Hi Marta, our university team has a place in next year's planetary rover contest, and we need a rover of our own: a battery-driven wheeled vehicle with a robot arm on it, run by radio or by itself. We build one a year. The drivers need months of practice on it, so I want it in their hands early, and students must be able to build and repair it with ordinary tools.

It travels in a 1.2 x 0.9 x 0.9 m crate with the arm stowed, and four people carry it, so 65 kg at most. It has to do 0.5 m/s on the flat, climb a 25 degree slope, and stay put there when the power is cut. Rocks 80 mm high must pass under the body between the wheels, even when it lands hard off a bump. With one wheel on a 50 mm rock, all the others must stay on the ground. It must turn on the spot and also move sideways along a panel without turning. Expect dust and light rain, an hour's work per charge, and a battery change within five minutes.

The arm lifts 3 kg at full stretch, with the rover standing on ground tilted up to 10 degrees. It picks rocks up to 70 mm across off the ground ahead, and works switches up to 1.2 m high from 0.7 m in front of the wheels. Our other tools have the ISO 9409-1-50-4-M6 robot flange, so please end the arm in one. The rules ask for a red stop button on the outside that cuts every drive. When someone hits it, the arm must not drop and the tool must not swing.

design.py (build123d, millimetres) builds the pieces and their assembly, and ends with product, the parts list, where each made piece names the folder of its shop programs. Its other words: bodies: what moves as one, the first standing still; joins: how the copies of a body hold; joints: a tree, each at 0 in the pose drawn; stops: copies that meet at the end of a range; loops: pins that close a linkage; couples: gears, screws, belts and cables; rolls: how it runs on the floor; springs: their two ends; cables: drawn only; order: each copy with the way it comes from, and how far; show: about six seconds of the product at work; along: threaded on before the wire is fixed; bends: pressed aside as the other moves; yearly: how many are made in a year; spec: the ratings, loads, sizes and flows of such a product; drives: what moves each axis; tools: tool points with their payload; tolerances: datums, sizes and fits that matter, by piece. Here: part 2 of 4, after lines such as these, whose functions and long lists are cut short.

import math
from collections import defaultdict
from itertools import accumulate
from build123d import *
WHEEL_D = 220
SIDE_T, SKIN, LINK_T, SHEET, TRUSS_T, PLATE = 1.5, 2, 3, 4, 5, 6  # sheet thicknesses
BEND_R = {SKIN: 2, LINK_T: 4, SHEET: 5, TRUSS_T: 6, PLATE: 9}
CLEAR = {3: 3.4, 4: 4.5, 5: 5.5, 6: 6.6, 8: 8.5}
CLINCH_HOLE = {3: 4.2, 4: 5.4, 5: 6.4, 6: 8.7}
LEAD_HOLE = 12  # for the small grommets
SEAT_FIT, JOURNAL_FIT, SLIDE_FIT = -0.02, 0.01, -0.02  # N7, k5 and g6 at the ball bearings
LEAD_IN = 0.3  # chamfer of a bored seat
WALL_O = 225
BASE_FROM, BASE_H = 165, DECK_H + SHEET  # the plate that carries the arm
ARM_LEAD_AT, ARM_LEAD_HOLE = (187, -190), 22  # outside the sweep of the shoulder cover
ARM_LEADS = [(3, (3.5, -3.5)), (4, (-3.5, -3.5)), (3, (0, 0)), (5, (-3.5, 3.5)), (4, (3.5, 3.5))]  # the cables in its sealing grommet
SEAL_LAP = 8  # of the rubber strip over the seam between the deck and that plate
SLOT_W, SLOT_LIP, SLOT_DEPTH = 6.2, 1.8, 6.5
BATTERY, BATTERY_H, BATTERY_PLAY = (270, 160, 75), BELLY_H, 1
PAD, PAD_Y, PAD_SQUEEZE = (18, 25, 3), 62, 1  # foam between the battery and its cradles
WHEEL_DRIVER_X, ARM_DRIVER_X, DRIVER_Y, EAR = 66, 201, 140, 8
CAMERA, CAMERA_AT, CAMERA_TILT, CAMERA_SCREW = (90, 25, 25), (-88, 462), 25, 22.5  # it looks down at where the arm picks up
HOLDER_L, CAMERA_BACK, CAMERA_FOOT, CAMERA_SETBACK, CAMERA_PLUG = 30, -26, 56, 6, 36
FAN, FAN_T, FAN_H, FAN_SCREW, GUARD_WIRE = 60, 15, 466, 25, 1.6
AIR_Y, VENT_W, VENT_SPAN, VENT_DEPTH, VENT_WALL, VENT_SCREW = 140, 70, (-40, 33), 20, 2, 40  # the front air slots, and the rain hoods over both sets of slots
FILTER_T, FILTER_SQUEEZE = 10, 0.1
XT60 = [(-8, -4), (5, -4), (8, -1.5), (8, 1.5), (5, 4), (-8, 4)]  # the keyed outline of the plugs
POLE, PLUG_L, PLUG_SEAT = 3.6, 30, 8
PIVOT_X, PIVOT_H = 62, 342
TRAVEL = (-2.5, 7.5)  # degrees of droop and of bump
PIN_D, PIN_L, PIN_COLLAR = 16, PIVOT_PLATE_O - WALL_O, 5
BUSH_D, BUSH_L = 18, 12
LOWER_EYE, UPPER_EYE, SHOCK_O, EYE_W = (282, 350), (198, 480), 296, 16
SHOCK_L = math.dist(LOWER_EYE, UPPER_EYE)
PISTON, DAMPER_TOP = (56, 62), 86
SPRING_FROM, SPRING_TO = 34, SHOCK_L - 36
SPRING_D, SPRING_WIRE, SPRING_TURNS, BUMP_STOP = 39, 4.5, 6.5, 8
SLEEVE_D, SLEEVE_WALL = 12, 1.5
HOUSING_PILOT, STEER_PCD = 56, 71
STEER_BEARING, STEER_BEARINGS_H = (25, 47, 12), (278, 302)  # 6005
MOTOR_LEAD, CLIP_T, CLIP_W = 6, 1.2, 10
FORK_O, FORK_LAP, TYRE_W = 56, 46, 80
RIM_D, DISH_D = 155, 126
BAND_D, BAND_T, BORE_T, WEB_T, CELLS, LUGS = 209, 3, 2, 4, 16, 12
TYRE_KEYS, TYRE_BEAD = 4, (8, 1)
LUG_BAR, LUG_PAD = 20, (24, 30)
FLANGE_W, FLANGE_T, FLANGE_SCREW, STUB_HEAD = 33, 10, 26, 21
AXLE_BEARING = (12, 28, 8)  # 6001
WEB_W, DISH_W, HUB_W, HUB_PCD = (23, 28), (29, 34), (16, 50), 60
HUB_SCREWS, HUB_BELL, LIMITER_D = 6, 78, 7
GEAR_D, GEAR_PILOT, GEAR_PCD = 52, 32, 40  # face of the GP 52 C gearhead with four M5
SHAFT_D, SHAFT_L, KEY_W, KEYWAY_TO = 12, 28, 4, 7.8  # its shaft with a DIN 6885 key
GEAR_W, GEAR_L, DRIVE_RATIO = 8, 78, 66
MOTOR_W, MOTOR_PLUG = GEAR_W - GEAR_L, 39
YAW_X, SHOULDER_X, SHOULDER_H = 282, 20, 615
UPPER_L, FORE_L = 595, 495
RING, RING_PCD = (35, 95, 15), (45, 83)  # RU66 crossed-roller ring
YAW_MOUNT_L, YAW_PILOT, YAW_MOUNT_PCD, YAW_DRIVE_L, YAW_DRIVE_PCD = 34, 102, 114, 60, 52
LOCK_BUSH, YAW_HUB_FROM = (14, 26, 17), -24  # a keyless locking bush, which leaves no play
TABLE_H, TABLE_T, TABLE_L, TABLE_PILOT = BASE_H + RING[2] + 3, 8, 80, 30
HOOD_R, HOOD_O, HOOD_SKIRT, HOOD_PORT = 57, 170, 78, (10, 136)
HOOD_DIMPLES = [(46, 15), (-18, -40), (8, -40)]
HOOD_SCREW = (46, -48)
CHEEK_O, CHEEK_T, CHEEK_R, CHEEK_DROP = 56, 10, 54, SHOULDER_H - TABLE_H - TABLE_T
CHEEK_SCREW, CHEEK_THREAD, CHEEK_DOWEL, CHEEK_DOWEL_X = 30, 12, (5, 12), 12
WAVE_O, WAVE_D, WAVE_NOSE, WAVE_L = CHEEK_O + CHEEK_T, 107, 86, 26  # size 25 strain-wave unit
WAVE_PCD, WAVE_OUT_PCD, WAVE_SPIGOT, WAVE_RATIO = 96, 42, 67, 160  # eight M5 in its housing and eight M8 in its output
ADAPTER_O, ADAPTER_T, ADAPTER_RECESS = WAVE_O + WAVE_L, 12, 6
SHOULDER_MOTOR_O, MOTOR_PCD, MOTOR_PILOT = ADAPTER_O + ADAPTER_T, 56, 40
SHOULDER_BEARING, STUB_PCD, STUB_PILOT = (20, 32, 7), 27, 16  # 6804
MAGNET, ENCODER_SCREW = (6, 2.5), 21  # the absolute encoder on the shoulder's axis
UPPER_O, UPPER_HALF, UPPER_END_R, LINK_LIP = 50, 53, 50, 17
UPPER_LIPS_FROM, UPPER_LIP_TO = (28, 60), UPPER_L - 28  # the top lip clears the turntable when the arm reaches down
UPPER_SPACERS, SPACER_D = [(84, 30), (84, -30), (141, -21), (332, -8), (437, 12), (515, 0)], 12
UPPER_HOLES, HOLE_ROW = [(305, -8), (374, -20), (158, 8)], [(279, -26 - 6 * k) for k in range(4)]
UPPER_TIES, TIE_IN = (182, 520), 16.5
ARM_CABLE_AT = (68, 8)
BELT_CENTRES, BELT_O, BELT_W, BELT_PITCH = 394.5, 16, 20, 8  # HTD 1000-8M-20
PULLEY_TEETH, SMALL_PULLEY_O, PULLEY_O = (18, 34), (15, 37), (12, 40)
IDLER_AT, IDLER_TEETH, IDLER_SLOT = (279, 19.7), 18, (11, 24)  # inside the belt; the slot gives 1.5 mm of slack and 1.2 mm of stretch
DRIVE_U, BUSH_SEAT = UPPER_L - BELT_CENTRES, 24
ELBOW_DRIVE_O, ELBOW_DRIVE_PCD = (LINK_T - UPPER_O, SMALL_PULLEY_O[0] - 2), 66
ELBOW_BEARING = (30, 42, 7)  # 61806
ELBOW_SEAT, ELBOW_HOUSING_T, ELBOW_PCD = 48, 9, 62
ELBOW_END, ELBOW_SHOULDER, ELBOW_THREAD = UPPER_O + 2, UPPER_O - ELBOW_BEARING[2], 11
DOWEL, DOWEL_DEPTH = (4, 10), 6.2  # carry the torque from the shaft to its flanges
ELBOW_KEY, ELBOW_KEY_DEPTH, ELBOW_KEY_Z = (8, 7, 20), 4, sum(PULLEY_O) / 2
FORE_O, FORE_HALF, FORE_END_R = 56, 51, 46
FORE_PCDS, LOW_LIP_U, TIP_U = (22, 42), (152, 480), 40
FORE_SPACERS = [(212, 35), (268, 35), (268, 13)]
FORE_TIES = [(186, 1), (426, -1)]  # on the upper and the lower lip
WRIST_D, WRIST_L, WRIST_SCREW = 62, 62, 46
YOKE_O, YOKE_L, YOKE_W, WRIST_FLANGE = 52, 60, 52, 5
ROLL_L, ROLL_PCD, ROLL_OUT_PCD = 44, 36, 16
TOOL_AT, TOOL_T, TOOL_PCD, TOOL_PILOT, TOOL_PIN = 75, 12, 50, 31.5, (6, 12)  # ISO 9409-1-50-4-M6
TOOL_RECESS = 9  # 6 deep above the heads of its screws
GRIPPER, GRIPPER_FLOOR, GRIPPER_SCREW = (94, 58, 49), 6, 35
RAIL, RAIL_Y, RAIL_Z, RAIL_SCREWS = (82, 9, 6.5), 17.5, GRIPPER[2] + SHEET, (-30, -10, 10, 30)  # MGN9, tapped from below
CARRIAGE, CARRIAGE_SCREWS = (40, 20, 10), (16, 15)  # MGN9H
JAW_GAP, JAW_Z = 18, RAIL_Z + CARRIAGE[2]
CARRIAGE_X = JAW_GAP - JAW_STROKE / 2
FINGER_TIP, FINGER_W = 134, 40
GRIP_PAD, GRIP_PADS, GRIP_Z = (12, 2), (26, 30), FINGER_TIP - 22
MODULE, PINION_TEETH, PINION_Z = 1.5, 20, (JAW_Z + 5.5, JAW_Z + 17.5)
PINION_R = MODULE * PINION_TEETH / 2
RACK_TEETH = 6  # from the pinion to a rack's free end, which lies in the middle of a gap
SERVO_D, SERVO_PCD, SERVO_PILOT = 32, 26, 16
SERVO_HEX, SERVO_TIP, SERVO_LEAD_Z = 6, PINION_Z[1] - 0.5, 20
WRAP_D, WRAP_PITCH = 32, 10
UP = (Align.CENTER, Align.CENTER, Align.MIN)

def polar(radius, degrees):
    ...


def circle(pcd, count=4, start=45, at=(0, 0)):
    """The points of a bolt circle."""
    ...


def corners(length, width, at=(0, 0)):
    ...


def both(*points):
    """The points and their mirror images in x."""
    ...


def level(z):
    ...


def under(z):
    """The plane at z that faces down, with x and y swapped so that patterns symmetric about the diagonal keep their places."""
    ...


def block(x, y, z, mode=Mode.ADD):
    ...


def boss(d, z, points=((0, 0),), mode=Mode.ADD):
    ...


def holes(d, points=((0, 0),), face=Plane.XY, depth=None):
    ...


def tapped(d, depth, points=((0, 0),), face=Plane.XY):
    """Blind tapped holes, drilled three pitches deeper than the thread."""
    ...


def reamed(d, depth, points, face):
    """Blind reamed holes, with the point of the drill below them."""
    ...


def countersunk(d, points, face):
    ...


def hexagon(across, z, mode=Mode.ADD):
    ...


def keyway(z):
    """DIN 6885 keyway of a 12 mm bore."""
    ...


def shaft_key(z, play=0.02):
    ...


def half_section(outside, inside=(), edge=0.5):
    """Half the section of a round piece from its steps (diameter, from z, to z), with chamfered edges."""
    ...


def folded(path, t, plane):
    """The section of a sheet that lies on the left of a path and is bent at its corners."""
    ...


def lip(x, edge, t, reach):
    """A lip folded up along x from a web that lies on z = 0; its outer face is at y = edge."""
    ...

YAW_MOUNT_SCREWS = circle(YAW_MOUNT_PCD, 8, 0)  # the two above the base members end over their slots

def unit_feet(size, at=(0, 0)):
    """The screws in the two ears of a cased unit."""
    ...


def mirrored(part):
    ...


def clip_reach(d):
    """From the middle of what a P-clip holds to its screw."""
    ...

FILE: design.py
def make_rim():
    half, r, barrel, dish, (bead_w, bead_t) = TYRE_W / 2, RIM_D / 2, RIM_D / 2 - 4, DISH_D / 2, TYRE_BEAD
    sleeve, low = HUB_BELL / 2 + 0.3, -14  # it slides over the hub
    with BuildPart() as rim:
        with BuildSketch(Plane.XZ):
            Polygon((12.2, WEB_W[0]), (sleeve, WEB_W[0]), (sleeve, low), (sleeve + 3, low), (sleeve + 3, DISH_W[0]), (dish - 4, DISH_W[0]), (dish + 2, half - 4), (barrel, half - 4),
                    (barrel, -half), (r - 1.5, -half), (r, 3 - half), (r, half - 1), (r - 1, half), (dish, half), (dish - 6, DISH_W[1]), (sleeve - 2, DISH_W[1]), (sleeve - 2, WEB_W[1]), (12.2, WEB_W[1]), align=None)
            with Locations((r, 0)):
                Rectangle(2 * bead_t + 0.2, bead_w + 0.4, mode=Mode.SUBTRACT)
        revolve(axis=Axis.Z)
        with BuildSketch(level(low)):  # ribs
            with PolarLocations((sleeve + barrel + 2) / 2, 8, 22.5):
                Rectangle(barrel - sleeve, 2)
        extrude(amount=DISH_W[0] + 2 - low)
        boss(4.5, (-half, half - 4), circle(RIM_D, TYRE_KEYS, 0), Mode.SUBTRACT)
        holes(LIMITER_D + 0.2, circle(HUB_PCD, HUB_SCREWS, 15))
    return rim.part


def make_tyre():  # flexible polyurethane, moulded here as the shop's printers take none
    half, bore, band, (bead_w, bead_t) = TYRE_W / 2, RIM_D / 2, BAND_D / 2, TYRE_BEAD
    with BuildPart() as lugs:
        for k in range(2 * LUGS):
            way = polar(1, 180 * k / LUGS)
            with BuildSketch(Plane((way[0] * (band - 2), way[1] * (band - 2), 0), x_dir=(-way[1], way[0], 0), z_dir=(*way, 0))):
                Rectangle(LUG_BAR, TYRE_W) if k % 2 else RectangleRounded(*LUG_PAD, 8)
        extrude(amount=WHEEL_D / 2 - band + 3)
        Cylinder(WHEEL_D / 2, TYRE_W, mode=Mode.INTERSECT)
    with BuildSketch() as cells:
        Circle(band - BAND_T)
        Circle(bore + BORE_T, mode=Mode.SUBTRACT)
        with BuildLine(mode=Mode.PRIVATE) as web:
            FilletPolyline(polar(bore, 6), polar(bore + 11, -8), polar(band - 1, 9.5), radius=4.5)
        with PolarLocations(0, CELLS):
            SlotArc(web.wire(), WEB_T, mode=Mode.SUBTRACT)
        fillet([v for v in cells.vertices() if not bore + BORE_T + 0.1 < math.hypot(v.X, v.Y) < band - BAND_T - 0.1 and abs(v.Y) > 1e-6], 1)
    with BuildPart() as tyre:
        with BuildSketch():
            Circle(band)
            add(cells.sketch, mode=Mode.SUBTRACT)
            Circle(bore, mode=Mode.SUBTRACT)
        extrude(amount=half, both=True)
        add(lugs.part)
        revolve(half_section([(RIM_D + 2, -bead_w / 2, bead_w / 2)], [(RIM_D - 2 * bead_t, -bead_w / 2, bead_w / 2)], 0), Axis.Z)  # it snaps into the rim's groove
        boss(4, (4 - half, half - 4), circle(RIM_D, TYRE_KEYS, 0))  # keys
    return tyre.part


# ---------------------------------------------------------------- arm base and shoulder
def make_yaw_mount():
    """The seat of the slewing ring and the actuator's pilot are bored on one axis; z = 0 is the underside of the base plate."""
    low, top = -YAW_MOUNT_L, 2 * SHEET
    with BuildPart() as mount:
        revolve(half_section([(69, low, -8), (RING_PCD[1] + 7, -8, 0.5), (YAW_PILOT, 0.5, SHEET), (YAW_MOUNT_PCD + 10, SHEET, top)],
                             [(GEAR_PILOT + 0.05, low, low + 4), (63, low + 4, SHEET), (RING[1] + 0.02, SHEET, top)]), Axis.Z)
        holes(4, circle(RING_PCD[1], 8, 22.5))
        holes(CLEAR[4], YAW_MOUNT_SCREWS + circle(YAW_DRIVE_PCD, 6, 0))
    return mount.part


def make_yaw_hub():
    bore, _, high = RING
    seat, top = TABLE_H - BASE_H, TABLE_H - BASE_H + 4
    with BuildPart() as hub:
        revolve(half_section([(bore - 1, YAW_HUB_FROM, 2), (bore - 0.03, 2, high), (58, high, seat), (TABLE_PILOT - 0.05, seat, top)], [(LOCK_BUSH[1], YAW_HUB_FROM, top)]), Axis.Z)
        holes(CLEAR[4], circle(RING_PCD[0], 8, 22.5))
    return hub.part


TABLE_SCREWS = corners(2 * CHEEK_SCREW, 2 * CHEEK_O + CHEEK_T, (SHOULDER_X, 0))
TABLE_DOWELS = corners(2 * CHEEK_DOWEL_X, 2 * CHEEK_O + CHEEK_T, (SHOULDER_X, 0))


def make_turntable():
    with BuildPart() as table:
        with BuildSketch():
            with Locations((SHOULDER_X, 0)):
                RectangleRounded(TABLE_L, 2 * (CHEEK_O + CHEEK_T), 4)
            Circle(32)
        extrude(amount=TABLE_T)
        holes(TABLE_PILOT)
        holes(CLEAR[4], circle(RING_PCD[0], 8, 22.5))
        holes(CLEAR[5], TABLE_SCREWS)
        holes(CHEEK_DOWEL[0], TABLE_DOWELS)
    return table.part


def cheek_foot(drop):
    foot = Plane.XZ.offset(drop)
    tapped(5, CHEEK_THREAD, both((CHEEK_SCREW, CHEEK_T / 2)), foot)
    reamed(CHEEK_DOWEL[0], DOWEL_DEPTH, both((CHEEK_DOWEL_X, CHEEK_T / 2)), foot)


def make_drive_cheek(drop=CHEEK_DROP):
    with BuildPart() as cheek:
        with BuildSketch():
            Circle(CHEEK_R)
            Rectangle(2 * CHEEK_R, drop, align=(Align.CENTER, Align.MAX))
        extrude(amount=CHEEK_T)
        holes(WAVE_NOSE + 0.05)
        chamfer(cheek.edges().filter_by(GeomType.CIRCLE).group_by(Axis.Z)[0].filter_by(lambda e: e.is_closed), LEAD_IN)
        holes(CLEAR[5], circle(WAVE_PCD, 8, 22.5))
        holes(CLEAR[4], both(HOOD_SCREW))
        cheek_foot(drop)
    return cheek.part


def make_bearing_cheek(drop=CHEEK_DROP):
    _, seat, wide = SHOULDER_BEARING
    with BuildPart() as cheek:
        with BuildSketch():
            Polygon((-TABLE_L / 2, -drop), (TABLE_L / 2, -drop), (TABLE_L / 2, -34), (18, 26), (-18, 26), (-TABLE_L / 2, -34), align=None)
            fillet(vertices().sort_by(Axis.Y)[2:], 3)
        extrude(amount=CHEEK_T)
        holes(seat + SEAT_FIT, face=under(0), depth=wide)
        chamfer(cheek.edges().filter_by(GeomType.CIRCLE).group_by(Axis.Z)[0].sort_by(SortBy.RADIUS)[-1], LEAD_IN)
        holes(seat - 4)
        holes(3, both((ENCODER_SCREW, 0)))
        cheek_foot(drop)
    return cheek.part


def make_motor_adapter():
    with BuildPart() as adapter:
        revolve(half_section([(WAVE_D, 0, ADAPTER_T)], [(WAVE_SPIGOT + 0.03, 0, ADAPTER_RECESS), (MOTOR_PILOT + 0.03, ADAPTER_RECESS, ADAPTER_T)]), Axis.Z)
        holes(5, circle(WAVE_PCD, 8, 22.5))
        holes(CLEAR[5], circle(MOTOR_PCD))
    return adapter.part


def make_shoulder_cover():
    back, wall, knee = CHEEK_O + CHEEK_T, 2.5, 60

    def body(inset):
        r, face = HOOD_R - inset, HOOD_O - 2 - inset
        with BuildPart() as shape:
            with BuildSketch(level(back + 1 - inset)):
                Polygon((r, 0), (-r, 0), (-r, -27), (-r - 20, 18 - HOOD_SKIRT), (-r - 20, inset - HOOD_SKIRT), (r, inset - HOOD_SKIRT), align=None)
                fillet(vertices().filter_by(lambda v: v.Y < -1), 9 - inset)
                Circle(r)
            extrude(amount=face - back - 1 + inset)
            block((-2 * r, -r), (-HOOD_SKIRT, 0), (face - 40, face), Mode.SUBTRACT)
            with BuildSketch(Plane.YZ):
                Polygon((inset / 2 - knee, face), (-HOOD_SKIRT - 1, face), (-HOOD_SKIRT - 1, face - HOOD_SKIRT - 1 + knee - inset / 2), align=None)
            extrude(amount=2 * r, both=True, mode=Mode.SUBTRACT)
        return shape.part

    with BuildPart() as cover:
        add(body(0))
        boss(2 * HOOD_R - 3, (HOOD_O - 3, HOOD_O))
        chamfer(cover.edges().group_by(Axis.Z)[-1], 1)
        add(body(wall), mode=Mode.SUBTRACT)
        for x, y in both(HOOD_SCREW):  # posts for the inserts
            block((x - math.copysign(5, x), math.copysign(HOOD_R - 1, x)), (y - 6, y + 5), (back, HOOD_O - 3))
        holes(5, [(y, x) for x, y in both(HOOD_SCREW)], under(back), 10)
        holes(20, [HOOD_PORT], Plane.YZ.offset(10 - HOOD_R), 12)
        holes(3.5, HOOD_DIMPLES, level(HOOD_O), 1)
    return cover.part


def make_shoulder_stub():
    bore, _, wide = SHOULDER_BEARING
    seat = CHEEK_O - UPPER_O
    with BuildPart() as stub:
        revolve(half_section([(STUB_PILOT, -LINK_T, 0), (STUB_PCD + 15, 0, seat - 1), (23, seat - 1, seat), (bore + SLIDE_FIT, seat, seat + wide + 1)], edge=0.3), Axis.Z)
        holes(4, circle(STUB_PCD + 4))
        holes(MAGNET[0] + 0.1, face=level(seat + wide + 1), depth=MAGNET[1])
    return stub.part


# ---------------------------------------------------------------- upper arm and elbow
def upper_arm_plate(hand):
    """The shoulder is at the origin and the elbow toward hand * x; z = 0 is the outer face and the lips point inward."""
    def along(points):
        return [(hand * u, v) for u, v in points]

    with BuildPart() as plate:
        with BuildSketch():
            with Locations((hand * UPPER_L / 2, 0)):
                Rectangle(UPPER_L, 2 * (UPPER_HALF - BEND_R[LINK_T] - LINK_T))
            with Locations(*along([(0, 0), (UPPER_L, 0)])):
                Circle(UPPER_END_R)
        extrude(amount=LINK_T)
        for edge, start in zip((-UPPER_HALF, UPPER_HALF), UPPER_LIPS_FROM):
            lip((hand * start, hand * UPPER_LIP_TO), edge, LINK_T, LINK_LIP)
        holes(ELBOW_SEAT + 0.3, along([(UPPER_L, 0)]))
        holes(CLEAR[4], along(circle(ELBOW_PCD, at=(UPPER_L, 0)) + circle(ELBOW_DRIVE_PCD, 6, 0, (DRIVE_U, 0))))
        holes(CLEAR[5], along(UPPER_SPACERS))
        holes(4.2, along(UPPER_HOLES))
    return plate.part


def make_upper_arm_drive_plate():
    with BuildPart() as plate:
        add(upper_arm_plate(1))
        holes(20.3)
        holes(CLEAR[4], [(u, TIE_IN - UPPER_HALF) for u in UPPER_TIES])
        holes(LEAD_HOLE, [ARM_CABLE_AT])
        holes(CLEAR[8], circle(WAVE_OUT_PCD, 8, 22.5))
        holes(BUSH_SEAT, [(DRIVE_U, 0)])
        holes(CLEAR[3], HOLE_ROW)
        with BuildSketch():
            with Locations((IDLER_AT[0], sum(IDLER_SLOT) / 2)):
                SlotCenterToCenter(IDLER_SLOT[1] - IDLER_SLOT[0], CLEAR[6], rotation=90)
        extrude(amount=LINK_T, mode=Mode.SUBTRACT)
    return plate.part


def make_upper_arm_bearing_plate():
    with BuildPart() as plate:
        add(upper_arm_plate(-1))
        holes(STUB_PILOT + 0.3)
        holes(CLEAR[4], circle(STUB_PCD + 4))
    return plate.part


def spacer_thread(d):
    return 2 * d + 2


def link_spacer(half, d, outside=SPACER_D):
    with BuildPart() as spacer:
        revolve(half_section([(outside, -half, half)]), Axis.Z)
        for end in (level(half), under(-half)):
            tapped(d, spacer_thread(d), face=end)
    return spacer.part


def make_upper_arm_spacer():
    return link_spacer(UPPER_O - LINK_T, 5)


def make_forearm_spacer():
    return link_spacer(FORE_O, 3)


def make_pulley_bush():
    inner = SMALL_PULLEY_O[1] + 0.4 - UPPER_O
    with BuildPart() as bush:
        revolve(half_section([(30, inner, -LINK_T), (BUSH_SEAT + 0.04, -LINK_T, 0)], [(SHAFT_D + 0.05, inner, 0)], 0.3), Axis.Z)
    return bush.part


def make_elbow_bearing_housing():
    _, seat, wide = ELBOW_BEARING
    with BuildPart() as housing:
        revolve(half_section([(ELBOW_PCD + 12, -ELBOW_HOUSING_T, -LINK_T), (ELBOW_SEAT, -LINK_T, 0)], [(seat - 4, -ELBOW_HOUSING_T, -wide), (seat + SEAT_FIT, -wide, 0)]), Axis.Z)
        holes(4, circle(ELBOW_PCD))
    return housing.part


DOWELS = circle(FORE_PCDS[0], 2, 0)


def make_elbow_shaft():
    d, (key_w, _, key_l) = ELBOW_BEARING[0], ELBOW_KEY
    with BuildPart() as shaft:
        revolve(half_section([(d, -ELBOW_END, -ELBOW_SHOULDER), (34, -ELBOW_SHOULDER, PULLEY_O[0]), (d, PULLEY_O[0], ELBOW_END)], [(13, -ELBOW_END, ELBOW_END)]), Axis.Z)
        for end in (level(ELBOW_END), under(-ELBOW_END)):
            tapped(4, ELBOW_THREAD, circle(FORE_PCDS[0]), end)
        for end in (level(ELBOW_END), Plane((0, 0, -ELBOW_END), x_dir=(1, 0, 0), z_dir=(0, 0, -1))):
            reamed(DOWEL[0], DOWEL_DEPTH, DOWELS, end)
        with BuildSketch(Plane.YZ.offset(d / 2 - ELBOW_KEY_DEPTH)):  # DIN 6885 keyseat
            with Locations((0, ELBOW_KEY_Z)):
                SlotOverall(key_l, key_w, rotation=90)
        extrude(amount=5, mode=Mode.SUBTRACT)
    return shaft.part


def make_elbow_ring():
    with BuildPart() as ring:
        revolve(half_section([(34, PULLEY_O[1], ELBOW_SHOULDER)], [(ELBOW_BEARING[0] + 0.2, PULLEY_O[1], ELBOW_SHOULDER)], 0.3), Axis.Z)
    return ring.part


def make_elbow_flange():
    t = FORE_O - UPPER_O
    with BuildPart() as flange:
        revolve(half_section([(34, 0, 1), (FORE_PCDS[1] + 10, 1, t)], [(ELBOW_BEARING[0] + 0.1, 0, 2.2), (13, 2.2, t)], 0.3), Axis.Z)
        holes(CLEAR[4], circle(FORE_PCDS[0]))
        holes(DOWEL[0], DOWELS)
        holes(4, circle(FORE_PCDS[1], start=0))
    return flange.part


# ---------------------------------------------------------------- forearm, wrist and gripper
def forearm_plate():
    """The elbow is at the origin and the wrist toward +x; z = 0 is the inner face and the lips point outward."""
    web, tip, root = FORE_HALF - BEND_R[LINK_T] - LINK_T, FORE_L + TIP_U, 2
    heel = (root, web - 2 * FORE_END_R)
    with BuildPart() as plate:
        with BuildSketch():
            with BuildLine():
                Polyline(heel, (LOW_LIP_U[0], -web), (FORE_L + 4, -web), (tip, -20), (tip, 20), (FORE_L + 4, web), (root, web))
                ThreePointArc((root, web), (root - FORE_END_R, web - FORE_END_R), heel)
            make_face()
            fillet(vertices().group_by(Axis.X)[-1], 16)
        extrude(amount=LINK_T)
        lip((root, FORE_L + 4), FORE_HALF, LINK_T, LINK_LIP)
        lip(LOW_LIP_U, -FORE_HALF, LINK_T, LINK_LIP)
        holes(CLEAR[4], circle(FORE_PCDS[0]) + circle(FORE_PCDS[1], start=0))
        countersunk(3, FORE_SPACERS, level(LINK_T))
    return plate.part


def make_forearm_drive_plate():
    with BuildPart() as plate:
        add(forearm_plate())
        holes(38, [(FORE_L, 0)])
        holes(CLEAR[4], [(u, s * (FORE_HALF - TIE_IN)) for u, s in FORE_TIES])
        holes(CLEAR[4], corners(WRIST_SCREW, WRIST_SCREW, (FORE_L, 0)))
    return plate.part


def make_forearm_bearing_plate():
    with BuildPart() as plate:
        add(mirrored(forearm_plate()))
        holes(22, [(-FORE_L, 0)])
        holes(3, corners(FLANGE_SCREW, FLANGE_SCREW, (-FORE_L, 0)))
    return plate.part


def make_wrist_yoke():
    r = YOKE_W / 2
    with BuildPart() as yoke:
        extrude(folded([(-r, -YOKE_O), (YOKE_L, -YOKE_O), (YOKE_L, YOKE_O), (-r, YOKE_O)], SHEET, Plane.XZ), r, both=True)
        fillet(yoke.edges().filter_by(Axis.Z).group_by(Axis.X)[0], r - 4)
        holes(STUB_PILOT + 0.3)
        holes(CLEAR[4], circle(STUB_PCD))
        holes(26, face=Plane.YZ)
        holes(CLEAR[3], circle(ROLL_PCD), Plane.YZ)
    return yoke.part


def make_wrist_stub():
    seat = FORE_O + LINK_T - YOKE_O + SHEET
    with BuildPart() as stub:
        revolve(half_section([(36, -WRIST_FLANGE, 0), (STUB_PILOT, 0, seat), (AXLE_BEARING[0] + JOURNAL_FIT, seat, seat + AXLE_BEARING[2] + 1)]), Axis.Z)
        holes(4, circle(STUB_PCD))
    return stub.part


def make_tool_flange():
    with BuildPart() as flange:
        revolve(half_section([(63, -TOOL_T, 0)], [(8, -TOOL_T, -TOOL_RECESS), (TOOL_PILOT, -TOOL_RECESS, 0)]), Axis.Z)
        holes(CLEAR[3], circle(ROLL_OUT_PCD))
        holes(6, circle(TOOL_PCD))
        reamed(TOOL_PIN[0], DOWEL_DEPTH, [(TOOL_PCD / 2, 0)], Plane.XY)
    return flange.part


def make_gripper_body():
    """Its end walls stand above the deck and stop the carriages."""
    (length, width, high), end = GRIPPER, RAIL[0] / 2
    with BuildPart() as body:
        block((-length / 2, length / 2), (-width / 2, width / 2), (0, JAW_Z - 1))
        fillet(body.edges().filter_by(Axis.Z), 4)
        block((3 - length / 2, length / 2 - 3), (3 - width / 2, width / 2 - 3), (GRIPPER_FLOOR, high - 6), Mode.SUBTRACT)
        block((-end, end), (3 - width / 2, width / 2 - 3), (high - 6, high), Mode.SUBTRACT)
        block((-end - 0.2, end + 0.2), (-width / 2, width / 2), (high, JAW_Z), Mode.SUBTRACT)
        for s in (-1, 1):
            block((s * (GRIPPER_SCREW - 5), s * (length / 2 - 3)), (-6, 6), (GRIPPER_FLOOR, high))
        holes(5, both((GRIPPER_SCREW, 0)), level(high), 10)
        boss(TOOL_PILOT - 0.3, (-3, 0))
        holes(24, face=under(-3), depth=3)
        holes(CLEAR[6], circle(TOOL_PCD))
        holes(TOOL_PIN[0] + 0.2, [(TOOL_PCD / 2, 0)])
        holes(10, [(0, SERVO_LEAD_Z)], Plane.XZ.offset(width / 2), 3)
    return body.part


RAIL_HOLES = [(x, s * RAIL_Y) for x in RAIL_SCREWS for s in (-1, 1)]


def make_gripper_deck():
    with BuildPart() as deck:
        with BuildSketch():
            RectangleRounded(RAIL[0], GRIPPER[1], 2)
        extrude(amount=SHEET)
        holes(SERVO_PILOT + 0.3)
        holes(CLEAR[3], circle(SERVO_PCD))
        holes(CLEAR[4], RAIL_HOLES + both((GRIPPER_SCREW, 0)))
    return deck.part


JAW_SCREWS = corners(*CARRIAGE_SCREWS, (CARRIAGE_X, RAIL_Y))


def make_jaw():
    """A foot on the carriage, a rack, and a cheek that carries the finger over the pinion and the other jaw's rack."""
    pitch, lean, (low, top) = math.pi * MODULE, math.tan(math.radians(20)), PINION_Z
    tip, root, back, half = PINION_R - MODULE, PINION_R + 1.25 * MODULE, GRIPPER[1] / 2 + 1, FINGER_W / 2
    rack, face = (-RACK_TEETH * pitch, JAW_GAP + 6), JAW_GAP + GRIP_PAD[1] - 0.5
    finger = [(face + 11, top + 4), (face + 11, top + 16), (face + 6, FINGER_TIP), (face, FINGER_TIP)]
    with BuildPart() as jaw:
        block(rack, (tip, back), PINION_Z)
        with BuildSketch(level(low)):
            gap = pitch / 4 + 0.1
            with Locations(*((k * pitch, 0) for k in range(-RACK_TEETH, math.floor(rack[1] / pitch) + 1))):
                Polygon((-gap - lean * MODULE, tip), (gap + lean * MODULE, tip), (gap - lean * (root - PINION_R), root), (lean * (root - PINION_R) - gap, root), align=None)
        extrude(amount=top - low, mode=Mode.SUBTRACT)
        block((CARRIAGE_X - CARRIAGE[0] / 2, CARRIAGE_X + CARRIAGE[0] / 2), (5, back), (JAW_Z, low - 0.5))
        block(rack, (root + 0.5, back), (JAW_Z, low))
        with BuildSketch(Plane.XZ.offset(-back)):
            Polygon((CARRIAGE_X - 3, top), (rack[1], top), *finger, (face, top + 10), align=None)
        extrude(amount=back - half - 0.6)
        with BuildSketch(Plane.XZ.offset(-half - 0.6)):
            Polygon((face, top + 4), *finger, align=None)
        extrude(amount=FINGER_W + 0.6)
        with BuildSketch(Plane.YZ):
            Polygon((back, top + 6), (back, FINGER_TIP), (half, FINGER_TIP), (half, top + 30), align=None)
        extrude(amount=GRIPPER[0], both=True, mode=Mode.SUBTRACT)
        holes(GRIP_PAD[0] + 0.4, corners(*GRIP_PADS, (0, GRIP_Z)), Plane.YZ.offset(face + 0.5), 0.5)
        holes(CLEAR[3], JAW_SCREWS)
        boss(6.2, (JAW_Z + 3, top + 10), JAW_SCREWS, Mode.SUBTRACT)
    return jaw.part


def make_pinion():
    base, tip, root = PINION_R * math.cos(math.radians(20)), PINION_R + MODULE, PINION_R - 1.25 * MODULE

    def involute(r):
        angle = math.acos(min(base / r, 1))
        return math.degrees(math.tan(angle) - angle)

    def flank(side, turn):
        radii = [base + (tip - base) * k / 4 for k in range(5)]
        return [polar(r, turn + side * (90 / PINION_TEETH - 0.2 + involute(PINION_R) - involute(r))) for r in radii]

    with BuildPart() as pinion:
        with BuildSketch(level(PINION_Z[0])):
            with BuildLine():
                step, foot = 360 / PINION_TEETH, 90 / PINION_TEETH + 0.9 + involute(PINION_R)
                for turn in (k * step for k in range(PINION_TEETH)):
                    rising, falling = flank(-1, turn), flank(1, turn)
                    Line(polar(root, turn - foot), rising[0])
                    Spline(*rising)
                    RadiusArc(rising[-1], falling[-1], -tip)
                    Spline(*falling)
                    Line(falling[0], polar(root, turn + foot))
                    RadiusArc(polar(root, turn + foot), polar(root, turn + step - foot), -root)
            make_face()
        extrude(amount=PINION_Z[1] - PINION_Z[0])
        hexagon(SERVO_HEX + 0.05, PINION_Z, Mode.SUBTRACT)
    return pinion.part


# ---------------------------------------------------------------- standard parts
HEADS = {"Cap": {3: (5.5, 3, 2.5), 4: (7, 4, 3), 5: (8.5, 5, 4), 6: (10, 6, 5), 8: (13, 8, 6)},
         "Button": {3: (5.7, 1.65, 2), 4: (7.6, 2.2, 2.5), 5: (9.5, 2.75, 3), 6: (10.5, 3.3, 4), 8: (14, 4.4, 5)},
         "Countersunk": {3: (6.72, 1.86, 2), 5: (11.2, 3.1, 3)}}
SCREW_STANDARDS = {"Cap": "ISO4762", "Button": "ISO7380", "Countersunk": "ISO10642"}


def make_screw(kind, d, length):
    head, high, key = HEADS[kind][d]
    r, shank = head / 2, [(0, -length), (0.4 * d, -length), (d / 2, 0.1 * d - length)]
    crown = {"Cap": [(d / 2, 0), (r, 0), (r, 0.9 * high), (0.9 * r, high), (0, high)],
             "Button": [(d / 2, 0), (r, 0), (r, 0.15 * high), (0.9 * r, 0.4 * high), (0.68 * r, 0.78 * high), (0.42 * r, high), (0, high)],
             "Countersunk": [(d / 2, -high), (r, 0), (0, 0)]}[kind]
    with BuildPart() as screw:
        with BuildSketch(Plane.XZ):
            Polygon(*shank, *crown, align=None)
        revolve(axis=Axis.Z)
        hexagon(key, (crown[-1][1] - 0.55 * high, crown[-1][1]), Mode.SUBTRACT)
    return screw.part


def make_round(outside, inside=(), edge=0):
    """A plain round standard part."""
    with BuildPart() as part:
        revolve(half_section(outside, inside, edge), Axis.Z)
    return part.part


def make_locknut(d):
    across, high, total = {8: (13, 6.8, 9.2), 10: (16, 8.4, 11.4)}[d]
    with BuildPart() as nut:
        hexagon(across, (0, high))
        boss(0.93 * across, (high, total))
        holes(d)
    return nut.part


def make_panel_nut(d):
    with BuildPart() as nut:
        hexagon(d + 5, (0, 4))
        holes(d)
    return nut.part


def make_washer(d):
    bore, outside, t = {3: (3.2, 9, 1), 4: (4.3, 9, 0.5), 5: (5.3, 10, 1), 6: (6.4, 12, 1.6), 8: (8.4, 16, 1.6), 10: (10.5, 20, 2)}[d]
    return make_round([(outside, 0, t)], [(bore, 0, t)])


def make_clinch_nut(d):
    outside, high = {3: (6.3, 1.5), 4: (7.9, 2), 5: (8.7, 2), 6: (11, 4)}[d]
    return make_round([(CLINCH_HOLE[d], -0.9, 0), (outside, 0, high)], [(d, -0.9, high)])


def make_insert(d, length):
    return make_round([(d + 1, -length, 0)], [(d, -length, 0)])


def make_dowel(d, length):
    return make_round([(d, 0, length)], edge=0.1 * d)


def make_slot_nut():
    """z = 0 is the face of the profile, whose slot runs along y."""
    with BuildPart() as nut:
        with BuildSketch(Plane.XZ):
            half = [(2.9, -0.6), (2.9, -SLOT_LIP), (5.2, -SLOT_LIP), (5.2, -3.3), (3, -5.5)]
            Polygon(*reversed(half), *((-x, z) for x, z in half), align=None)
        extrude(amount=5, both=True)
        block((-2.9, 2.9), (5, 9), (-5.5, -SLOT_LIP))
        with Locations((0, 6, 1.5 - SLOT_DEPTH)):  # the sprung ball that keeps it where it is put
            Sphere(1.5)
        holes(5)
    return nut.part


def make_inner_ring(size):
    bore, outside, wide = size
    return make_round([(bore + 0.32 * (outside - bore), 0, wide)], [(bore, 0, wide)], 0.3)


def make_outer_ring(size):
    bore, outside, wide = size
    return make_round([(outside, 0, wide)], [(bore + 0.32 * (outside - bore) + 0.6, 0, wide)], 0.3)


def make_grommet(hole, bore, wall):
    """A push-in grommet: its small lip goes through the hole."""
    return make_round([(hole + 2, -wall - 1.5, -wall), (hole, -wall, 0), (hole + 4, 0, 1.5)], [(bore, -wall - 1.5, 1.5)], 0.5)


def make_sealing_grommet():
    with BuildPart() as grommet:
        add(make_grommet(ARM_LEAD_HOLE, 0, SHEET))
        for d, (x, y) in ARM_LEADS:
            holes(d, [(x, -y)])
    return grommet.part


def make_deck_seal():
    """The origin is on the edge of the arm's base plate."""
    step = SKIN - SHEET
    with BuildPart() as seal:
        with BuildSketch(Plane.XZ):
            Polygon((SEAL_LAP, 0), (SEAL_LAP, 1), (-1, 1), (-4, step + 1), (-SEAL_LAP - 2, step + 1), (-SEAL_LAP - 2, step), (-3.5, step), (-0.5, 0), align=None)
        extrude(amount=WALL_O - 3, both=True)
    return seal.part


def make_gland():
    with BuildPart() as gland:
        revolve(half_section([(12, -8, 5.5), (16.8, 5.5, 16)], edge=0), Axis.Z)
        hexagon(15, (0, 3.5))
        with Locations((0, 0, 16)):
            Cone(8.4, 6, 6, align=UP)
        holes(MOTOR_LEAD)
    return gland.part

def make_gland_nut():
    with BuildPart() as nut:
        hexagon(15, (0, 2.8))
        holes(12)
    return nut.part


def make_p_clip(d):
    """The origin is under its screw, and what it holds runs along y."""
    r, reach = d / 2 + CLIP_T, clip_reach(d)
    with BuildPart() as clip:
        with BuildSketch(Plane.XZ):
            with Locations((-reach, 0)):
                Rectangle(reach + CLIP_W / 2, 2, align=(Align.MIN, Align.MIN))
            with Locations((-reach, r)):
                Circle(r)
                Circle(d / 2, mode=Mode.SUBTRACT)
        extrude(amount=CLIP_W / 2, both=True)
        holes(CLEAR[4])
    return clip.part


def make_limiter():
    t = WEB_W[1] - WEB_W[0]
    return make_round([(LIMITER_D, -t, 0), (12, 0, 1)], [(5.3, -t, 1)])


def make_locking_bush():
    bore, outside, high = LOCK_BUSH
    with BuildPart() as bush:
        revolve(half_section([(outside, 0, high)], [(bore, 0, high)]), Axis.Z)
        boss(5.5, (high, high + 3), circle((bore + outside) / 2))
    return bush.part


def make_hub_plug():
    return make_round([(LOCK_BUSH[1] + 0.3, -6, 0), (TABLE_PILOT - 1, 0, 2)], [(LOCK_BUSH[1] - 4, -6, 0), (0, 0, 2)], 0.5)


def make_guide_rail():
    length, wide, high = RAIL
    with BuildPart() as rail:
        Box(length, wide, high, align=UP)
        for s in (-1, 1):
            block((-length / 2, length / 2), (s * (wide / 2 - 0.8), s * wide / 2), (4, 5.2), Mode.SUBTRACT)
        holes(4, [(x, 0) for x in RAIL_SCREWS])
    return rail.part


def make_guide_carriage():
    (length, wide, high), (_, rail_w, rail_h) = CARRIAGE, RAIL
    with BuildPart() as carriage:
        block((-length / 2, length / 2), (-wide / 2, wide / 2), (2, high))
        block((-length / 2, length / 2), (-rail_w / 2 - 0.05, rail_w / 2 + 0.05), (2, rail_h + 0.05), Mode.SUBTRACT)
        for s in (-1, 1):
            block((-length / 2, length / 2), (s * (rail_w / 2 - 0.75), s * wide / 2), (4.05, 5.15))
        holes(3, corners(*CARRIAGE_SCREWS), level(high), 4)
    return carriage.part


def make_pivot_bush():
    return make_round([(BUSH_D + 0.06, 1 - BUSH_L, 0), (BUSH_D + 6, 0, 1)], [(PIN_D + 0.02, 1 - BUSH_L, 1)], 0.2)


def make_elbow_key():
    wide, high, length = ELBOW_KEY
    with BuildPart() as key:
        with BuildSketch():
            SlotOverall(length - 0.1, wide - 0.02)
        extrude(amount=high)
    return key.part


def make_foot(d, high):
    with BuildPart() as pad:
        with Locations((0, 0, -high)):
            Cone(0.42 * d, d / 2, high, align=UP)
    return pad.part


def make_battery_pad():
    with BuildPart() as pad:
        Box(*PAD, align=UP)
    return pad.part


def make_filter_mat():
    half, low = VENT_W / 2 - VENT_WALL + FILTER_SQUEEZE, VENT_SPAN[0]
    with BuildPart() as mat:
        block((-half, half), (low, low + FILTER_T), (VENT_WALL - FILTER_SQUEEZE, VENT_DEPTH - VENT_WALL + FILTER_SQUEEZE))
    return mat.part


def make_spindle_nut():
    with BuildPart() as nut:
        revolve(half_section([(31, 0, 1), (38, 1, 9)], [(25, 0, 9)], 0.3), Axis.Z)
        with PolarLocations(19, 4):
            Box(4, 5, 20, mode=Mode.SUBTRACT)
    return nut.part


# ---------------------------------------------------------------- bought drives
def make_drive_shaft():
    back, tip = MOTOR_W + 8.1, GEAR_W + SHAFT_L
    with BuildPart() as shaft:
        revolve(half_section([(40, back, GEAR_W - 12.1), (15, GEAR_W - 12.1, GEAR_W + 5), (SHAFT_D - 0.02, GEAR_W + 5, tip)]), Axis.Z)
        holes(8.2, face=under(back), depth=12)
        shaft_key((GEAR_W + 8, tip - 2))
        holes(4, face=level(tip), depth=10)
    return shaft.part


def make_drive_gearhead():
    with BuildPart() as case:
        revolve(half_section([(GEAR_D, MOTOR_W, GEAR_W), (GEAR_PILOT, GEAR_W, GEAR_W + 3)], [(8.5, MOTOR_W, MOTOR_W + 8), (42, MOTOR_W + 8, GEAR_W - 12), (15.1, GEAR_W - 12, GEAR_W + 3)]), Axis.Z)
        holes(5, circle(GEAR_PCD), level(GEAR_W), 9)
    return case.part


def make_drive_stator():
    return make_round([(50, MOTOR_W - 33, MOTOR_W - 6), (60, MOTOR_W - 6, MOTOR_W)], [(8.1, MOTOR_W - 33, MOTOR_W)], 0.5)


def make_drive_rotor():
    with BuildPart() as rotor:
        revolve(half_section([(60, MOTOR_W - 38, MOTOR_W - 10)], [(0, MOTOR_W - 38, MOTOR_W - 34), (52, MOTOR_W - 34, MOTOR_W - 10)]), Axis.Z)
        boss(8, (MOTOR_W - 52, MOTOR_W + 20))
    return rotor.part


def make_drive_encoder():
    with BuildPart() as encoder:
        boss(60, (MOTOR_W - 8, MOTOR_W - 6))
        block((20, MOTOR_PLUG), (-14, 14), (MOTOR_W - 8, MOTOR_W - 6))
        block((31.5, MOTOR_PLUG), (-12, 12), (MOTOR_W - 19, MOTOR_W - 8))
        holes(50)
    return encoder.part


def make_drive_brake():
    """The power-off brake, on a shield over the rotor."""
    with BuildPart() as brake:
        revolve(half_section([(45, MOTOR_W - 62, MOTOR_W - 41), (63, MOTOR_W - 41, MOTOR_W)],
                             [(0, MOTOR_W - 62, MOTOR_W - 53), (8.1, MOTOR_W - 53, MOTOR_W - 39), (61, MOTOR_W - 39, MOTOR_W - 6), (60, MOTOR_W - 6, MOTOR_W)]), Axis.Z)
        block((20, MOTOR_PLUG), (-14.5, 14.5), (MOTOR_W - 20, MOTOR_W - 5.5), Mode.SUBTRACT)
    return brake.part


def make_yaw_gearmotor():
    """z = 0 is its mounting face."""
    with BuildPart() as case:
        revolve(half_section([(76, -YAW_DRIVE_L, 0), (GEAR_PILOT, 0, 3)], [(0, -YAW_DRIVE_L, -30), (56, -30, -10), (20.1, -10, 3)], 1), Axis.Z)
        block((-12, 12), (35, 44), (6 - YAW_DRIVE_L, 22 - YAW_DRIVE_L))
        holes(4, circle(YAW_DRIVE_PCD, 6, 0), depth=8)
    return case.part


def make_yaw_shaft():
    return make_round([(55, -29.9, -10.1), (20, -10.1, 5), (LOCK_BUSH[0], 5, 32)], edge=0.5)


def make_steering_actuator():
    with BuildPart() as case:
        revolve(half_section([(STEER_BEARING[1] - 0.05, -2, 0), (80, 0, 4), (62, 4, 40)], [(SHAFT_D + 0.1, -2, 3), (46, 3, 20), (0, 20, 40)]), Axis.Z)
        block((-35, -29), (-7, 7), (14, 26))
        holes(CLEAR[4], circle(STEER_PCD))
    return case.part


def make_steering_output():
    with BuildPart() as output:
        revolve(half_section([(SHAFT_D - 0.02, -24, 3.1), (45, 3.1, 19.9)]), Axis.Z)
        shaft_key((-22, -5))
    return output.part


def make_slewing_outer():
    _, outside, high = RING
    with BuildPart() as ring:
        revolve(half_section([(outside, 0, high - 0.5)], [(66.2, 0, 5), (70.2, 5, 10), (66.2, 10, high - 0.5)], 0.3), Axis.Z)
        holes(CLEAR[4], circle(RING_PCD[1], 8, 22.5))
        holes(8, circle(RING_PCD[1], 8, 22.5), level(high), 5)
    return ring.part


def make_slewing_inner():
    bore, _, high = RING
    with BuildPart() as ring:
        revolve(half_section([(66, 0.5, 5.05), (70.1, 5.05, 9.95), (66, 9.95, high)], [(bore, 0.5, high)], 0.3), Axis.Z)
        holes(4, circle(RING_PCD[0], 8, 22.5))
    return ring.part


def make_circular_spline():
    with BuildPart() as case:
        revolve(half_section([(WAVE_NOSE, UPPER_O + 4, WAVE_O), (WAVE_D, WAVE_O, ADAPTER_O), (WAVE_SPIGOT, ADAPTER_O, ADAPTER_O + 3)],
                             [(62.1, UPPER_O + 4, UPPER_O + 8), (70.1, UPPER_O + 8, WAVE_O - 2), (64.1, WAVE_O - 2, ADAPTER_O - 1.9), (22.1, ADAPTER_O - 1.9, ADAPTER_O + 3)]), Axis.Z)
        holes(CLEAR[5], circle(WAVE_PCD, 8, 22.5))
    return case.part


def make_flexspline():
    with BuildPart() as output:
        revolve(half_section([(20, UPPER_O - 2.5, UPPER_O), (62, UPPER_O, UPPER_O + 8.05), (70, UPPER_O + 8.05, WAVE_O - 2.05), (64, WAVE_O - 2.05, ADAPTER_O - 2)],
                             [(0, UPPER_O - 2.5, WAVE_O), (62, WAVE_O, ADAPTER_O - 2)], 0.3), Axis.Z)
        holes(8, circle(WAVE_OUT_PCD, 8, 22.5), under(UPPER_O), 12)
    return output.part


def make_wave_generator():
    with BuildPart() as generator:
        revolve(half_section([(18, WAVE_O + 0.1, ADAPTER_O - 14), (61.8, ADAPTER_O - 14, ADAPTER_O - 2), (22, ADAPTER_O - 2, ADAPTER_O + 3)], [(SHAFT_D, WAVE_O + 0.1, ADAPTER_O + 3)]), Axis.Z)
        keyway((ADAPTER_O - 14, ADAPTER_O + 3))
    return generator.part


def make_shoulder_stator():
    o = SHOULDER_MOTOR_O
    with BuildPart() as stator:
        revolve(half_section([(MOTOR_PILOT, o - 3, o), (90, o, o + 10), (76, o + 10, o + 32)], [(SHAFT_D + 0.1, o - 3, o + 32)]), Axis.Z)
        block((-51, -38), (2, 17), (o + 1, o + 10))
        block((-51, -45.5), (2, 17), (o + 10, o + 34))
        holes(5, circle(MOTOR_PCD), under(o), 9)
    return stator.part


def make_shoulder_rotor():
    o = SHOULDER_MOTOR_O
    with BuildPart() as rotor:
        revolve(half_section([(86, o + 11, o + 37)], [(78, o + 11, o + 33), (0, o + 33, o + 37)]), Axis.Z)
        boss(SHAFT_D - 0.02, (ADAPTER_O - 14, o + 48))
        shaft_key((ADAPTER_O - 12, ADAPTER_O + 2))
    return rotor.part


def make_shoulder_brake():
    """The power-off brake and the motor's encoder, on its rear shield."""
    o = SHOULDER_MOTOR_O
    with BuildPart() as brake:
        revolve(half_section([(90, o + 10, o + 40), (70, o + 40, o + 60)], [(87, o + 10, o + 38), (SHAFT_D + 0.1, o + 38, o + 49), (0, o + 49, o + 60)]), Axis.Z)
        block((-51, -43.5), (2, 17), (o + 34.5, o + 42))
    return brake.part


def make_shoulder_encoder():
    with BuildPart() as encoder:
        revolve(half_section([(SHOULDER_BEARING[1] - 4.1, -1, 0), (32, 0, 10)]), Axis.Z)
        with BuildSketch():
            SlotCenterToCenter(2 * ENCODER_SCREW, 8)
        extrude(amount=2)
        holes(CLEAR[3], both((ENCODER_SCREW, 0)))
    return encoder.part


def make_elbow_actuator():
    back, face = ELBOW_DRIVE_O
    with BuildPart() as case:
        revolve(half_section([(76, back, face)], [(0, back, face - 24), (56, face - 24, face - 4), (20.1, face - 4, face)], 1), Axis.Z)
        block((-44, -36), (-9, 9), (back + 6, back + 22))
        block((36, 44), (-9, 9), (back + 6, back + 22))
        holes(4, circle(ELBOW_DRIVE_PCD, 6, 90), under(back), 9)
    return case.part


def make_elbow_output():
    face, (low, high) = ELBOW_DRIVE_O[1], SMALL_PULLEY_O
    with BuildPart() as output:
        revolve(half_section([(55, face - 23.9, face - 4.1), (20, face - 4.1, low), (SHAFT_D - 0.02, low, UPPER_O - 1)]), Axis.Z)
        shaft_key((low + 1, high - 1), 0)  # DIN 6885, fitted to the pulley's keyway on both flanks, as the elbow's load reverses
    return output.part


def pulley_tip(teeth):
    return teeth * BELT_PITCH / math.pi / 2 - 0.69


def make_pulley(teeth, ends, flange, bore, key=None):
    (low, high), r = ends, pulley_tip(teeth)
    with BuildPart() as pulley:
        with BuildSketch(level(low + flange)):
            Circle(r)
            with PolarLocations(r, teeth):
                SlotOverall(7, 5.2, mode=Mode.SUBTRACT)
        extrude(amount=high - low - 2 * flange)
        if flange:
            for z in ((low, low + flange), (high - flange, high)):
                boss(2 * r + 6, z)
        holes(bore)
        if key:
            block((0, key[1]), (-key[0] / 2, key[0] / 2), ends, Mode.SUBTRACT)
    return pulley.part


def make_belt():
    """The origin is on the small pulley and the elbow toward -x."""
    back, idler = 2.4, Vector(DRIVE_U - IDLER_AT[0], IDLER_AT[1])
    wheels = [(Vector(0, 0), pulley_tip(PULLEY_TEETH[0])), (idler, pulley_tip(IDLER_TEETH)), (Vector(-BELT_CENTRES, 0), pulley_tip(PULLEY_TEETH[1]))]

    def runs(grow):
        for (a, ra), (b, rb) in zip(wheels, wheels[1:] + wheels[:1]):
            way, lean = (b - a).normalized(), (ra - rb) / (b - a).length
            out = way * lean + Vector(way.Y, -way.X) * math.sqrt(1 - lean ** 2)
            yield a + out * (ra + grow), b + out * (rb + grow)

    with BuildPart() as belt:
        with BuildSketch(level(BELT_O)):
            for grow, mode in ((back, Mode.ADD), (0, Mode.SUBTRACT)):
                straight = list(runs(grow))
                with BuildLine():
                    for (a, b), (c, _) in zip(straight, straight[1:] + straight[:1]):
                        Line(a, b)
                        TangentArc(b, c, tangent=b - a)
                make_face(mode=mode)
            for a, b in runs(0.6):
                with Locations(*(a + (b - a).normalized() * s for s in range(24, int((b - a).length) - 22, BELT_PITCH))):
                    Circle(1.7)
        extrude(amount=BELT_W)
    return belt.part


IDLER_O = (BELT_O - 2, BELT_O + BELT_W + 2)


def make_idler_sleeve():
    low, high, top = IDLER_O[0] - 0.1, IDLER_O[1] + 0.1, UPPER_O - LINK_T
    return make_round([(16, low - 1, low), (12, low, high), (20, high, top)], [(0, low - 1, top - 16), (6, top - 16, top)], 0.3)


def make_wrist_actuator():
    """z = 0 is its mounting face."""
    with BuildPart() as case:
        with BuildSketch():
            RectangleRounded(WRIST_D - 4, WRIST_D - 4, 6)
        extrude(amount=16)
        boss(WRIST_D, (16, WRIST_L))
        fillet(case.edges().group_by(Axis.Z)[-1], 3)
        block((-WRIST_D / 2 - 6, -26), (-8, 8), (20, 34))
        boss(36.1, (0, 4), mode=Mode.SUBTRACT)
        boss(44, (4, 14), mode=Mode.SUBTRACT)
        holes(4, corners(WRIST_SCREW, WRIST_SCREW), under(0), 9)
    return case.part


def make_wrist_output():
    face = YOKE_O - FORE_O - LINK_T
    with BuildPart() as output:
        revolve(half_section([(STUB_PILOT, face - 3, face), (36, face, 4.05), (43, 4.05, 13.95)]), Axis.Z)
        holes(4, circle(STUB_PCD), under(face), 8)
    return output.part


def make_roll_actuator():
    with BuildPart() as case:
        revolve(half_section([(44, -ROLL_L, 0)], [(0, -ROLL_L, -18), (30, -18, -8), (24.1, -8, 0)], 1), Axis.Z)
        holes(3, circle(ROLL_PCD), depth=8)
    return case.part


def make_roll_output():
    face = TOOL_AT - TOOL_T - YOKE_L + SHEET
    with BuildPart() as output:
        revolve(half_section([(29, -17.95, -8.05), (24, -8.05, face), (7.95, face, face + 3)]), Axis.Z)
        holes(3, circle(ROLL_OUT_PCD), level(face), 8)
    return output.part


def make_servo():
    """z = 0 is its mounting face."""
    with BuildPart() as servo:
        revolve(half_section([(SERVO_D, GRIPPER_FLOOR + 1 - GRIPPER[2], 0), (SERVO_PILOT, 0, 3)], [(0, GRIPPER_FLOOR + 1 - GRIPPER[2], -12), (18, -12, -2), (8.1, -2, 3)]), Axis.Z)
        holes(3, circle(SERVO_PCD), depth=6)
    return servo.part


def make_servo_output():
    with BuildPart() as output:
        boss(17.9, (GRIPPER[2] - 11.95, GRIPPER[2] - 2.05))
        boss(8, (GRIPPER[2] - 2.05, PINION_Z[0]))
        hexagon(SERVO_HEX, (PINION_Z[0], SERVO_TIP))
        holes(3, face=level(SERVO_TIP), depth=9)
    return output.part


# ---------------------------------------------------------------- coil-over; the origin is in the lower eye and z runs to the upper one
def shock_length(degrees):
    eye = Vector(LOWER_EYE[0] - PIVOT_X, LOWER_EYE[1] - PIVOT_H).rotate(Axis.Z, degrees)
    return math.dist((PIVOT_X + eye.X, PIVOT_H + eye.Y), UPPER_EYE)


BUMP, DROOP = SHOCK_L - shock_length(TRAVEL[1]), shock_length(TRAVEL[0]) - SHOCK_L


def shock_eye(z):
    with Locations((0, 0, z)):
        Cylinder(10.5, EYE_W, rotation=(90, 0, 0))
    holes(SLEEVE_D + 0.1, [(0, z)], Plane.XZ)


def make_shock_foot():
    with BuildPart() as foot:
        revolve(half_section([(14, 8, 15), (28, 15, 22), (42, 22, SPRING_FROM), (30, SPRING_FROM, SPRING_FROM + 3)], [(0, 8, 22), (20, 22, SPRING_FROM + 3)], 1.5), Axis.Z)
        with Locations((0, 0, 18)), PolarLocations(14.5, 10):
            Cylinder(1.8, 6, mode=Mode.SUBTRACT)
        shock_eye(0)
    return foot.part


def make_shock_body():
    low, high = PISTON[0] - BUMP, PISTON[1] + DROOP
    return make_round([(20, 22, DAMPER_TOP)], [(0, 22, low), (16, low, high), (8.1, high, DAMPER_TOP)], 0.5)


def make_shock_rod():
    with BuildPart() as rod:
        revolve(half_section([(15.9, *PISTON), (8, PISTON[1], SHOCK_L - 27), (15, SHOCK_L - 27, SHOCK_L - 8)]), Axis.Z)
        shock_eye(SHOCK_L)
    return rod.part


def make_shock_cap():
    return make_round([(30, SPRING_TO - 3, SPRING_TO), (42, SPRING_TO, SHOCK_L - 27)], [(8, SPRING_TO - 3, SHOCK_L - 27)], 2)


def make_shock_bump_stop():
    ends = (SPRING_TO - 3 - BUMP_STOP, SPRING_TO - 3)
    return make_round([(18, *ends)], [(8, *ends)], 1)


def make_shock_spring():
    r, high = (SPRING_D - SPRING_WIRE) / 2, SPRING_TO - SPRING_FROM
    with BuildPart() as spring:
        with BuildLine():
            coil = Helix(high / SPRING_TURNS, high, r, center=(0, 0, SPRING_FROM))
        with BuildSketch(Plane(coil @ 0, z_dir=coil % 0)):
            Circle(SPRING_WIRE / 2)
        sweep(is_frenet=True)
        block((-SPRING_D, SPRING_D), (-SPRING_D, SPRING_D), (SPRING_FROM, SPRING_TO), Mode.INTERSECT)
    return spring.part


# ---------------------------------------------------------------- looms and electric parts
def heading(a, b, c):
    """The direction at b of the arc through three points."""
    return ((b - a).normalized() * (c - b).length + (c - b).normalized() * (b - a).length).normalized()


def centre_line(points):
    """Straight from the first point to the second, then a smooth curve."""
    p = [Vector(point) for point in points]
    ways = [(p[1] - p[0]).normalized()] * 2 + [heading(*p[k:k + 3]) for k in range(1, len(p) - 2)] + [(p[-1] - p[-2]).normalized()]
    return Edge.make_spline(p, ways, parameters=[0, *accumulate((b - a).length for a, b in zip(p, p[1:]))], scale=False)


def make_spiral_wrap(points):
    """A band wound round the centre line of a loom."""
    path, steps = centre_line(points), 12
    turns = round(path.length / WRAP_PITCH) - 1
    count, side, frames = (turns + 1) * steps, Vector(0.3, 0.5, 0.8), []
    for k in range(count + 1):
        way = path % (k / count)
        side = (side - way * side.dot(way)).normalized()
        frames.append((path @ (k / count), side, way.cross(side)))
    band = [(WRAP_D / 2 - 3, -5), (WRAP_D / 2, -3), (WRAP_D / 2, 3), (WRAP_D / 2 - 3, 5)]

    def spot(k, radius, ahead):
        centre, a, b = frames[k + steps // 2 + ahead]
        x, y = polar(radius, 360 * k / steps)
        return centre + a * x + b * y

    rails = [[Edge.make_spline([spot(turn * steps + k, *corner) for k in range(steps + 1)], parameters=list(range(steps + 1))) for turn in range(turns)] for corner in band]
    faces = [Face.make_surface_from_curves(a, b) for k in range(4) for a, b in zip(rails[k - 1], rails[k])]
    for k in (0, turns * steps):
        ends = [spot(k, *corner) for corner in band]
        faces.append(Face.make_surface_from_curves(Edge.make_line(*ends[:2]), Edge.make_line(ends[3], ends[2])))
    with BuildPart() as wrap:
        add(Solid(Shell(faces)).fix())
    return wrap.part


def make_cable_tie():
    """Round a lip whose outer face is on y = 0, and through the web, which lies on z = 0."""
    inside = [(0.5 - TIE_IN, 0), (-2, 0), (4.4, 3), (4.4, LINK_LIP + 4.5), (-6, LINK_LIP + 4.5), (0.5 - TIE_IN, 5)]
    with BuildPart() as tie:
        with BuildSketch(Plane.YZ):
            loop = Polygon(*inside, align=None)
            offset(amount=1)
            add(loop, mode=Mode.SUBTRACT)
        extrude(amount=1.8, both=True)
        block((-2.8, 2.8), (-TIE_IN - 2, 2.5 - TIE_IN), (-4, -0.1))
    return tie.part


def make_relief_tie(length, width):
    """A cable tie drawn tight round a bundle behind its grommet, which it cannot pass."""
    with BuildPart() as tie:
        with BuildSketch():
            RectangleRounded(length + 2, width + 2, 2.9)
            with Locations((0, width / 2 + 2.5)):
                Rectangle(4.5, 4)
            RectangleRounded(length, width, 1.9, mode=Mode.SUBTRACT)
        extrude(amount=3.6)
    return tie.part


def make_tray_unit(size, finned=False):
    """A cased unit with two ears and two rows of sockets on top."""
    length, width, high = size
    with BuildPart() as unit:
        with BuildSketch():
            RectangleRounded(length, width, 3)
        extrude(amount=high - 6)
        block((-length / 2 - EAR, length / 2 + EAR), (-6, 6), (0, 2))
        block((3 - length / 2, length / 2 - 3), (-width / 2 + 3, -width / 2 + 13), (high - 6, high))
        block((3 - length / 2, length / 2 - 3), (width / 2 - 13, width / 2 - 3), (high - 6, high))
        if finned:
            with Locations((0, 0, high - 6)), GridLocations(6, 1, (length - 8) // 6, 1):
                Box(2, width - 32, 5, align=UP)
        holes(CLEAR[3], unit_feet(size))
    return unit.part


def make_battery():
    length, width, high = BATTERY
    with BuildPart() as battery:
        Box(length, width, high, align=UP)
        fillet(battery.edges().filter_by(Axis.Z), 6)
        block((-112, 14), (-78, -62), (high, high + 6))
    return battery.part


def make_camera():
    length, high, deep = CAMERA
    with BuildPart() as camera:
        with BuildSketch(level(CAMERA_BACK)):
            SlotOverall(length, high)
        extrude(amount=deep)
        holes(9, [(-30, 0), (-10, 0), (20, 0), (32, 0)], level(CAMERA_BACK + deep), 1)
        holes(3, [(0, s * CAMERA_SCREW) for s in (-1, 1)], under(CAMERA_BACK), 6)
    return camera.part


def make_fan():  # its rotor is drawn as one with its frame
    with BuildPart() as fan:
        with BuildSketch():
            RectangleRounded(FAN, FAN, 4)
            Circle(FAN / 2 - 2, mode=Mode.SUBTRACT)
            Circle(13)
            with PolarLocations(20, 7):
                Rectangle(20, 7, rotation=25)
        extrude(amount=-FAN_T)
        holes(4, corners(2 * FAN_SCREW, 2 * FAN_SCREW))
    return fan.part


def make_fan_guard():
    feet = corners(2 * FAN_SCREW, 2 * FAN_SCREW)
    with BuildPart() as guard:
        with BuildSketch():
            for r in (27, 20, 13, 6):
                Circle(r)
                Circle(r - GUARD_WIRE, mode=Mode.SUBTRACT)
            for angle in (45, -45):
                Rectangle(2 * math.hypot(*feet[0]), GUARD_WIRE, rotation=angle)
            with Locations(*feet):
                Circle(4)
        extrude(amount=GUARD_WIRE)
        holes(CLEAR[4], feet)
    return guard.part


def make_stop_switch():
    return make_round([(21, -46, -12), (22, -12, 0), (26, 0, 9), (12, 9, 12)], edge=0.5)


def make_stop_mushroom():
    with BuildPart() as cap:
        boss(30, (12, 26))
        fillet(cap.edges().group_by(Axis.Z)[-1], 4)
    return cap.part


def make_isolator():
    with BuildPart() as switch:
        revolve(half_section([(21, -40, -12), (22, -12, 0), (33, 0, 9)]), Axis.Z)
        with BuildSketch(level(9)):
            SlotOverall(33, 11)
        extrude(amount=8)
    return switch.part


def make_service_socket():
    return make_round([(20, -16, 0), (27, 0, 4), (22, 4, 16)], [(0, -16, 6), (16, 6, 16)], 0.8)


def make_dust_cap():
    hang = (19, -49)
    with BuildPart() as cap:
        with BuildSketch(level(4)):
            Circle(13)
            SlotArc(Edge.make_three_point_arc((3, -11), (10, -25), (15, -39)), 5)
            Circle(11, mode=Mode.SUBTRACT)
        extrude(amount=1.5)
        boss(26, (4, 15), [hang])
        holes(22, [hang], level(15), 9)
    return cap.part


def make_antenna():
    with BuildPart() as antenna:
        Cone(8, 2, 14, align=UP)
        boss(2.5, (14, 58))
    return antenna.part


def make_plug():
    """The leads leave at z = 0."""
    with BuildPart() as plug:
        with BuildSketch():
            Polygon(*XT60, align=None)
        extrude(amount=-PLUG_L)
        holes(4.5, both((POLE, 0)), depth=6)
    return plug.part
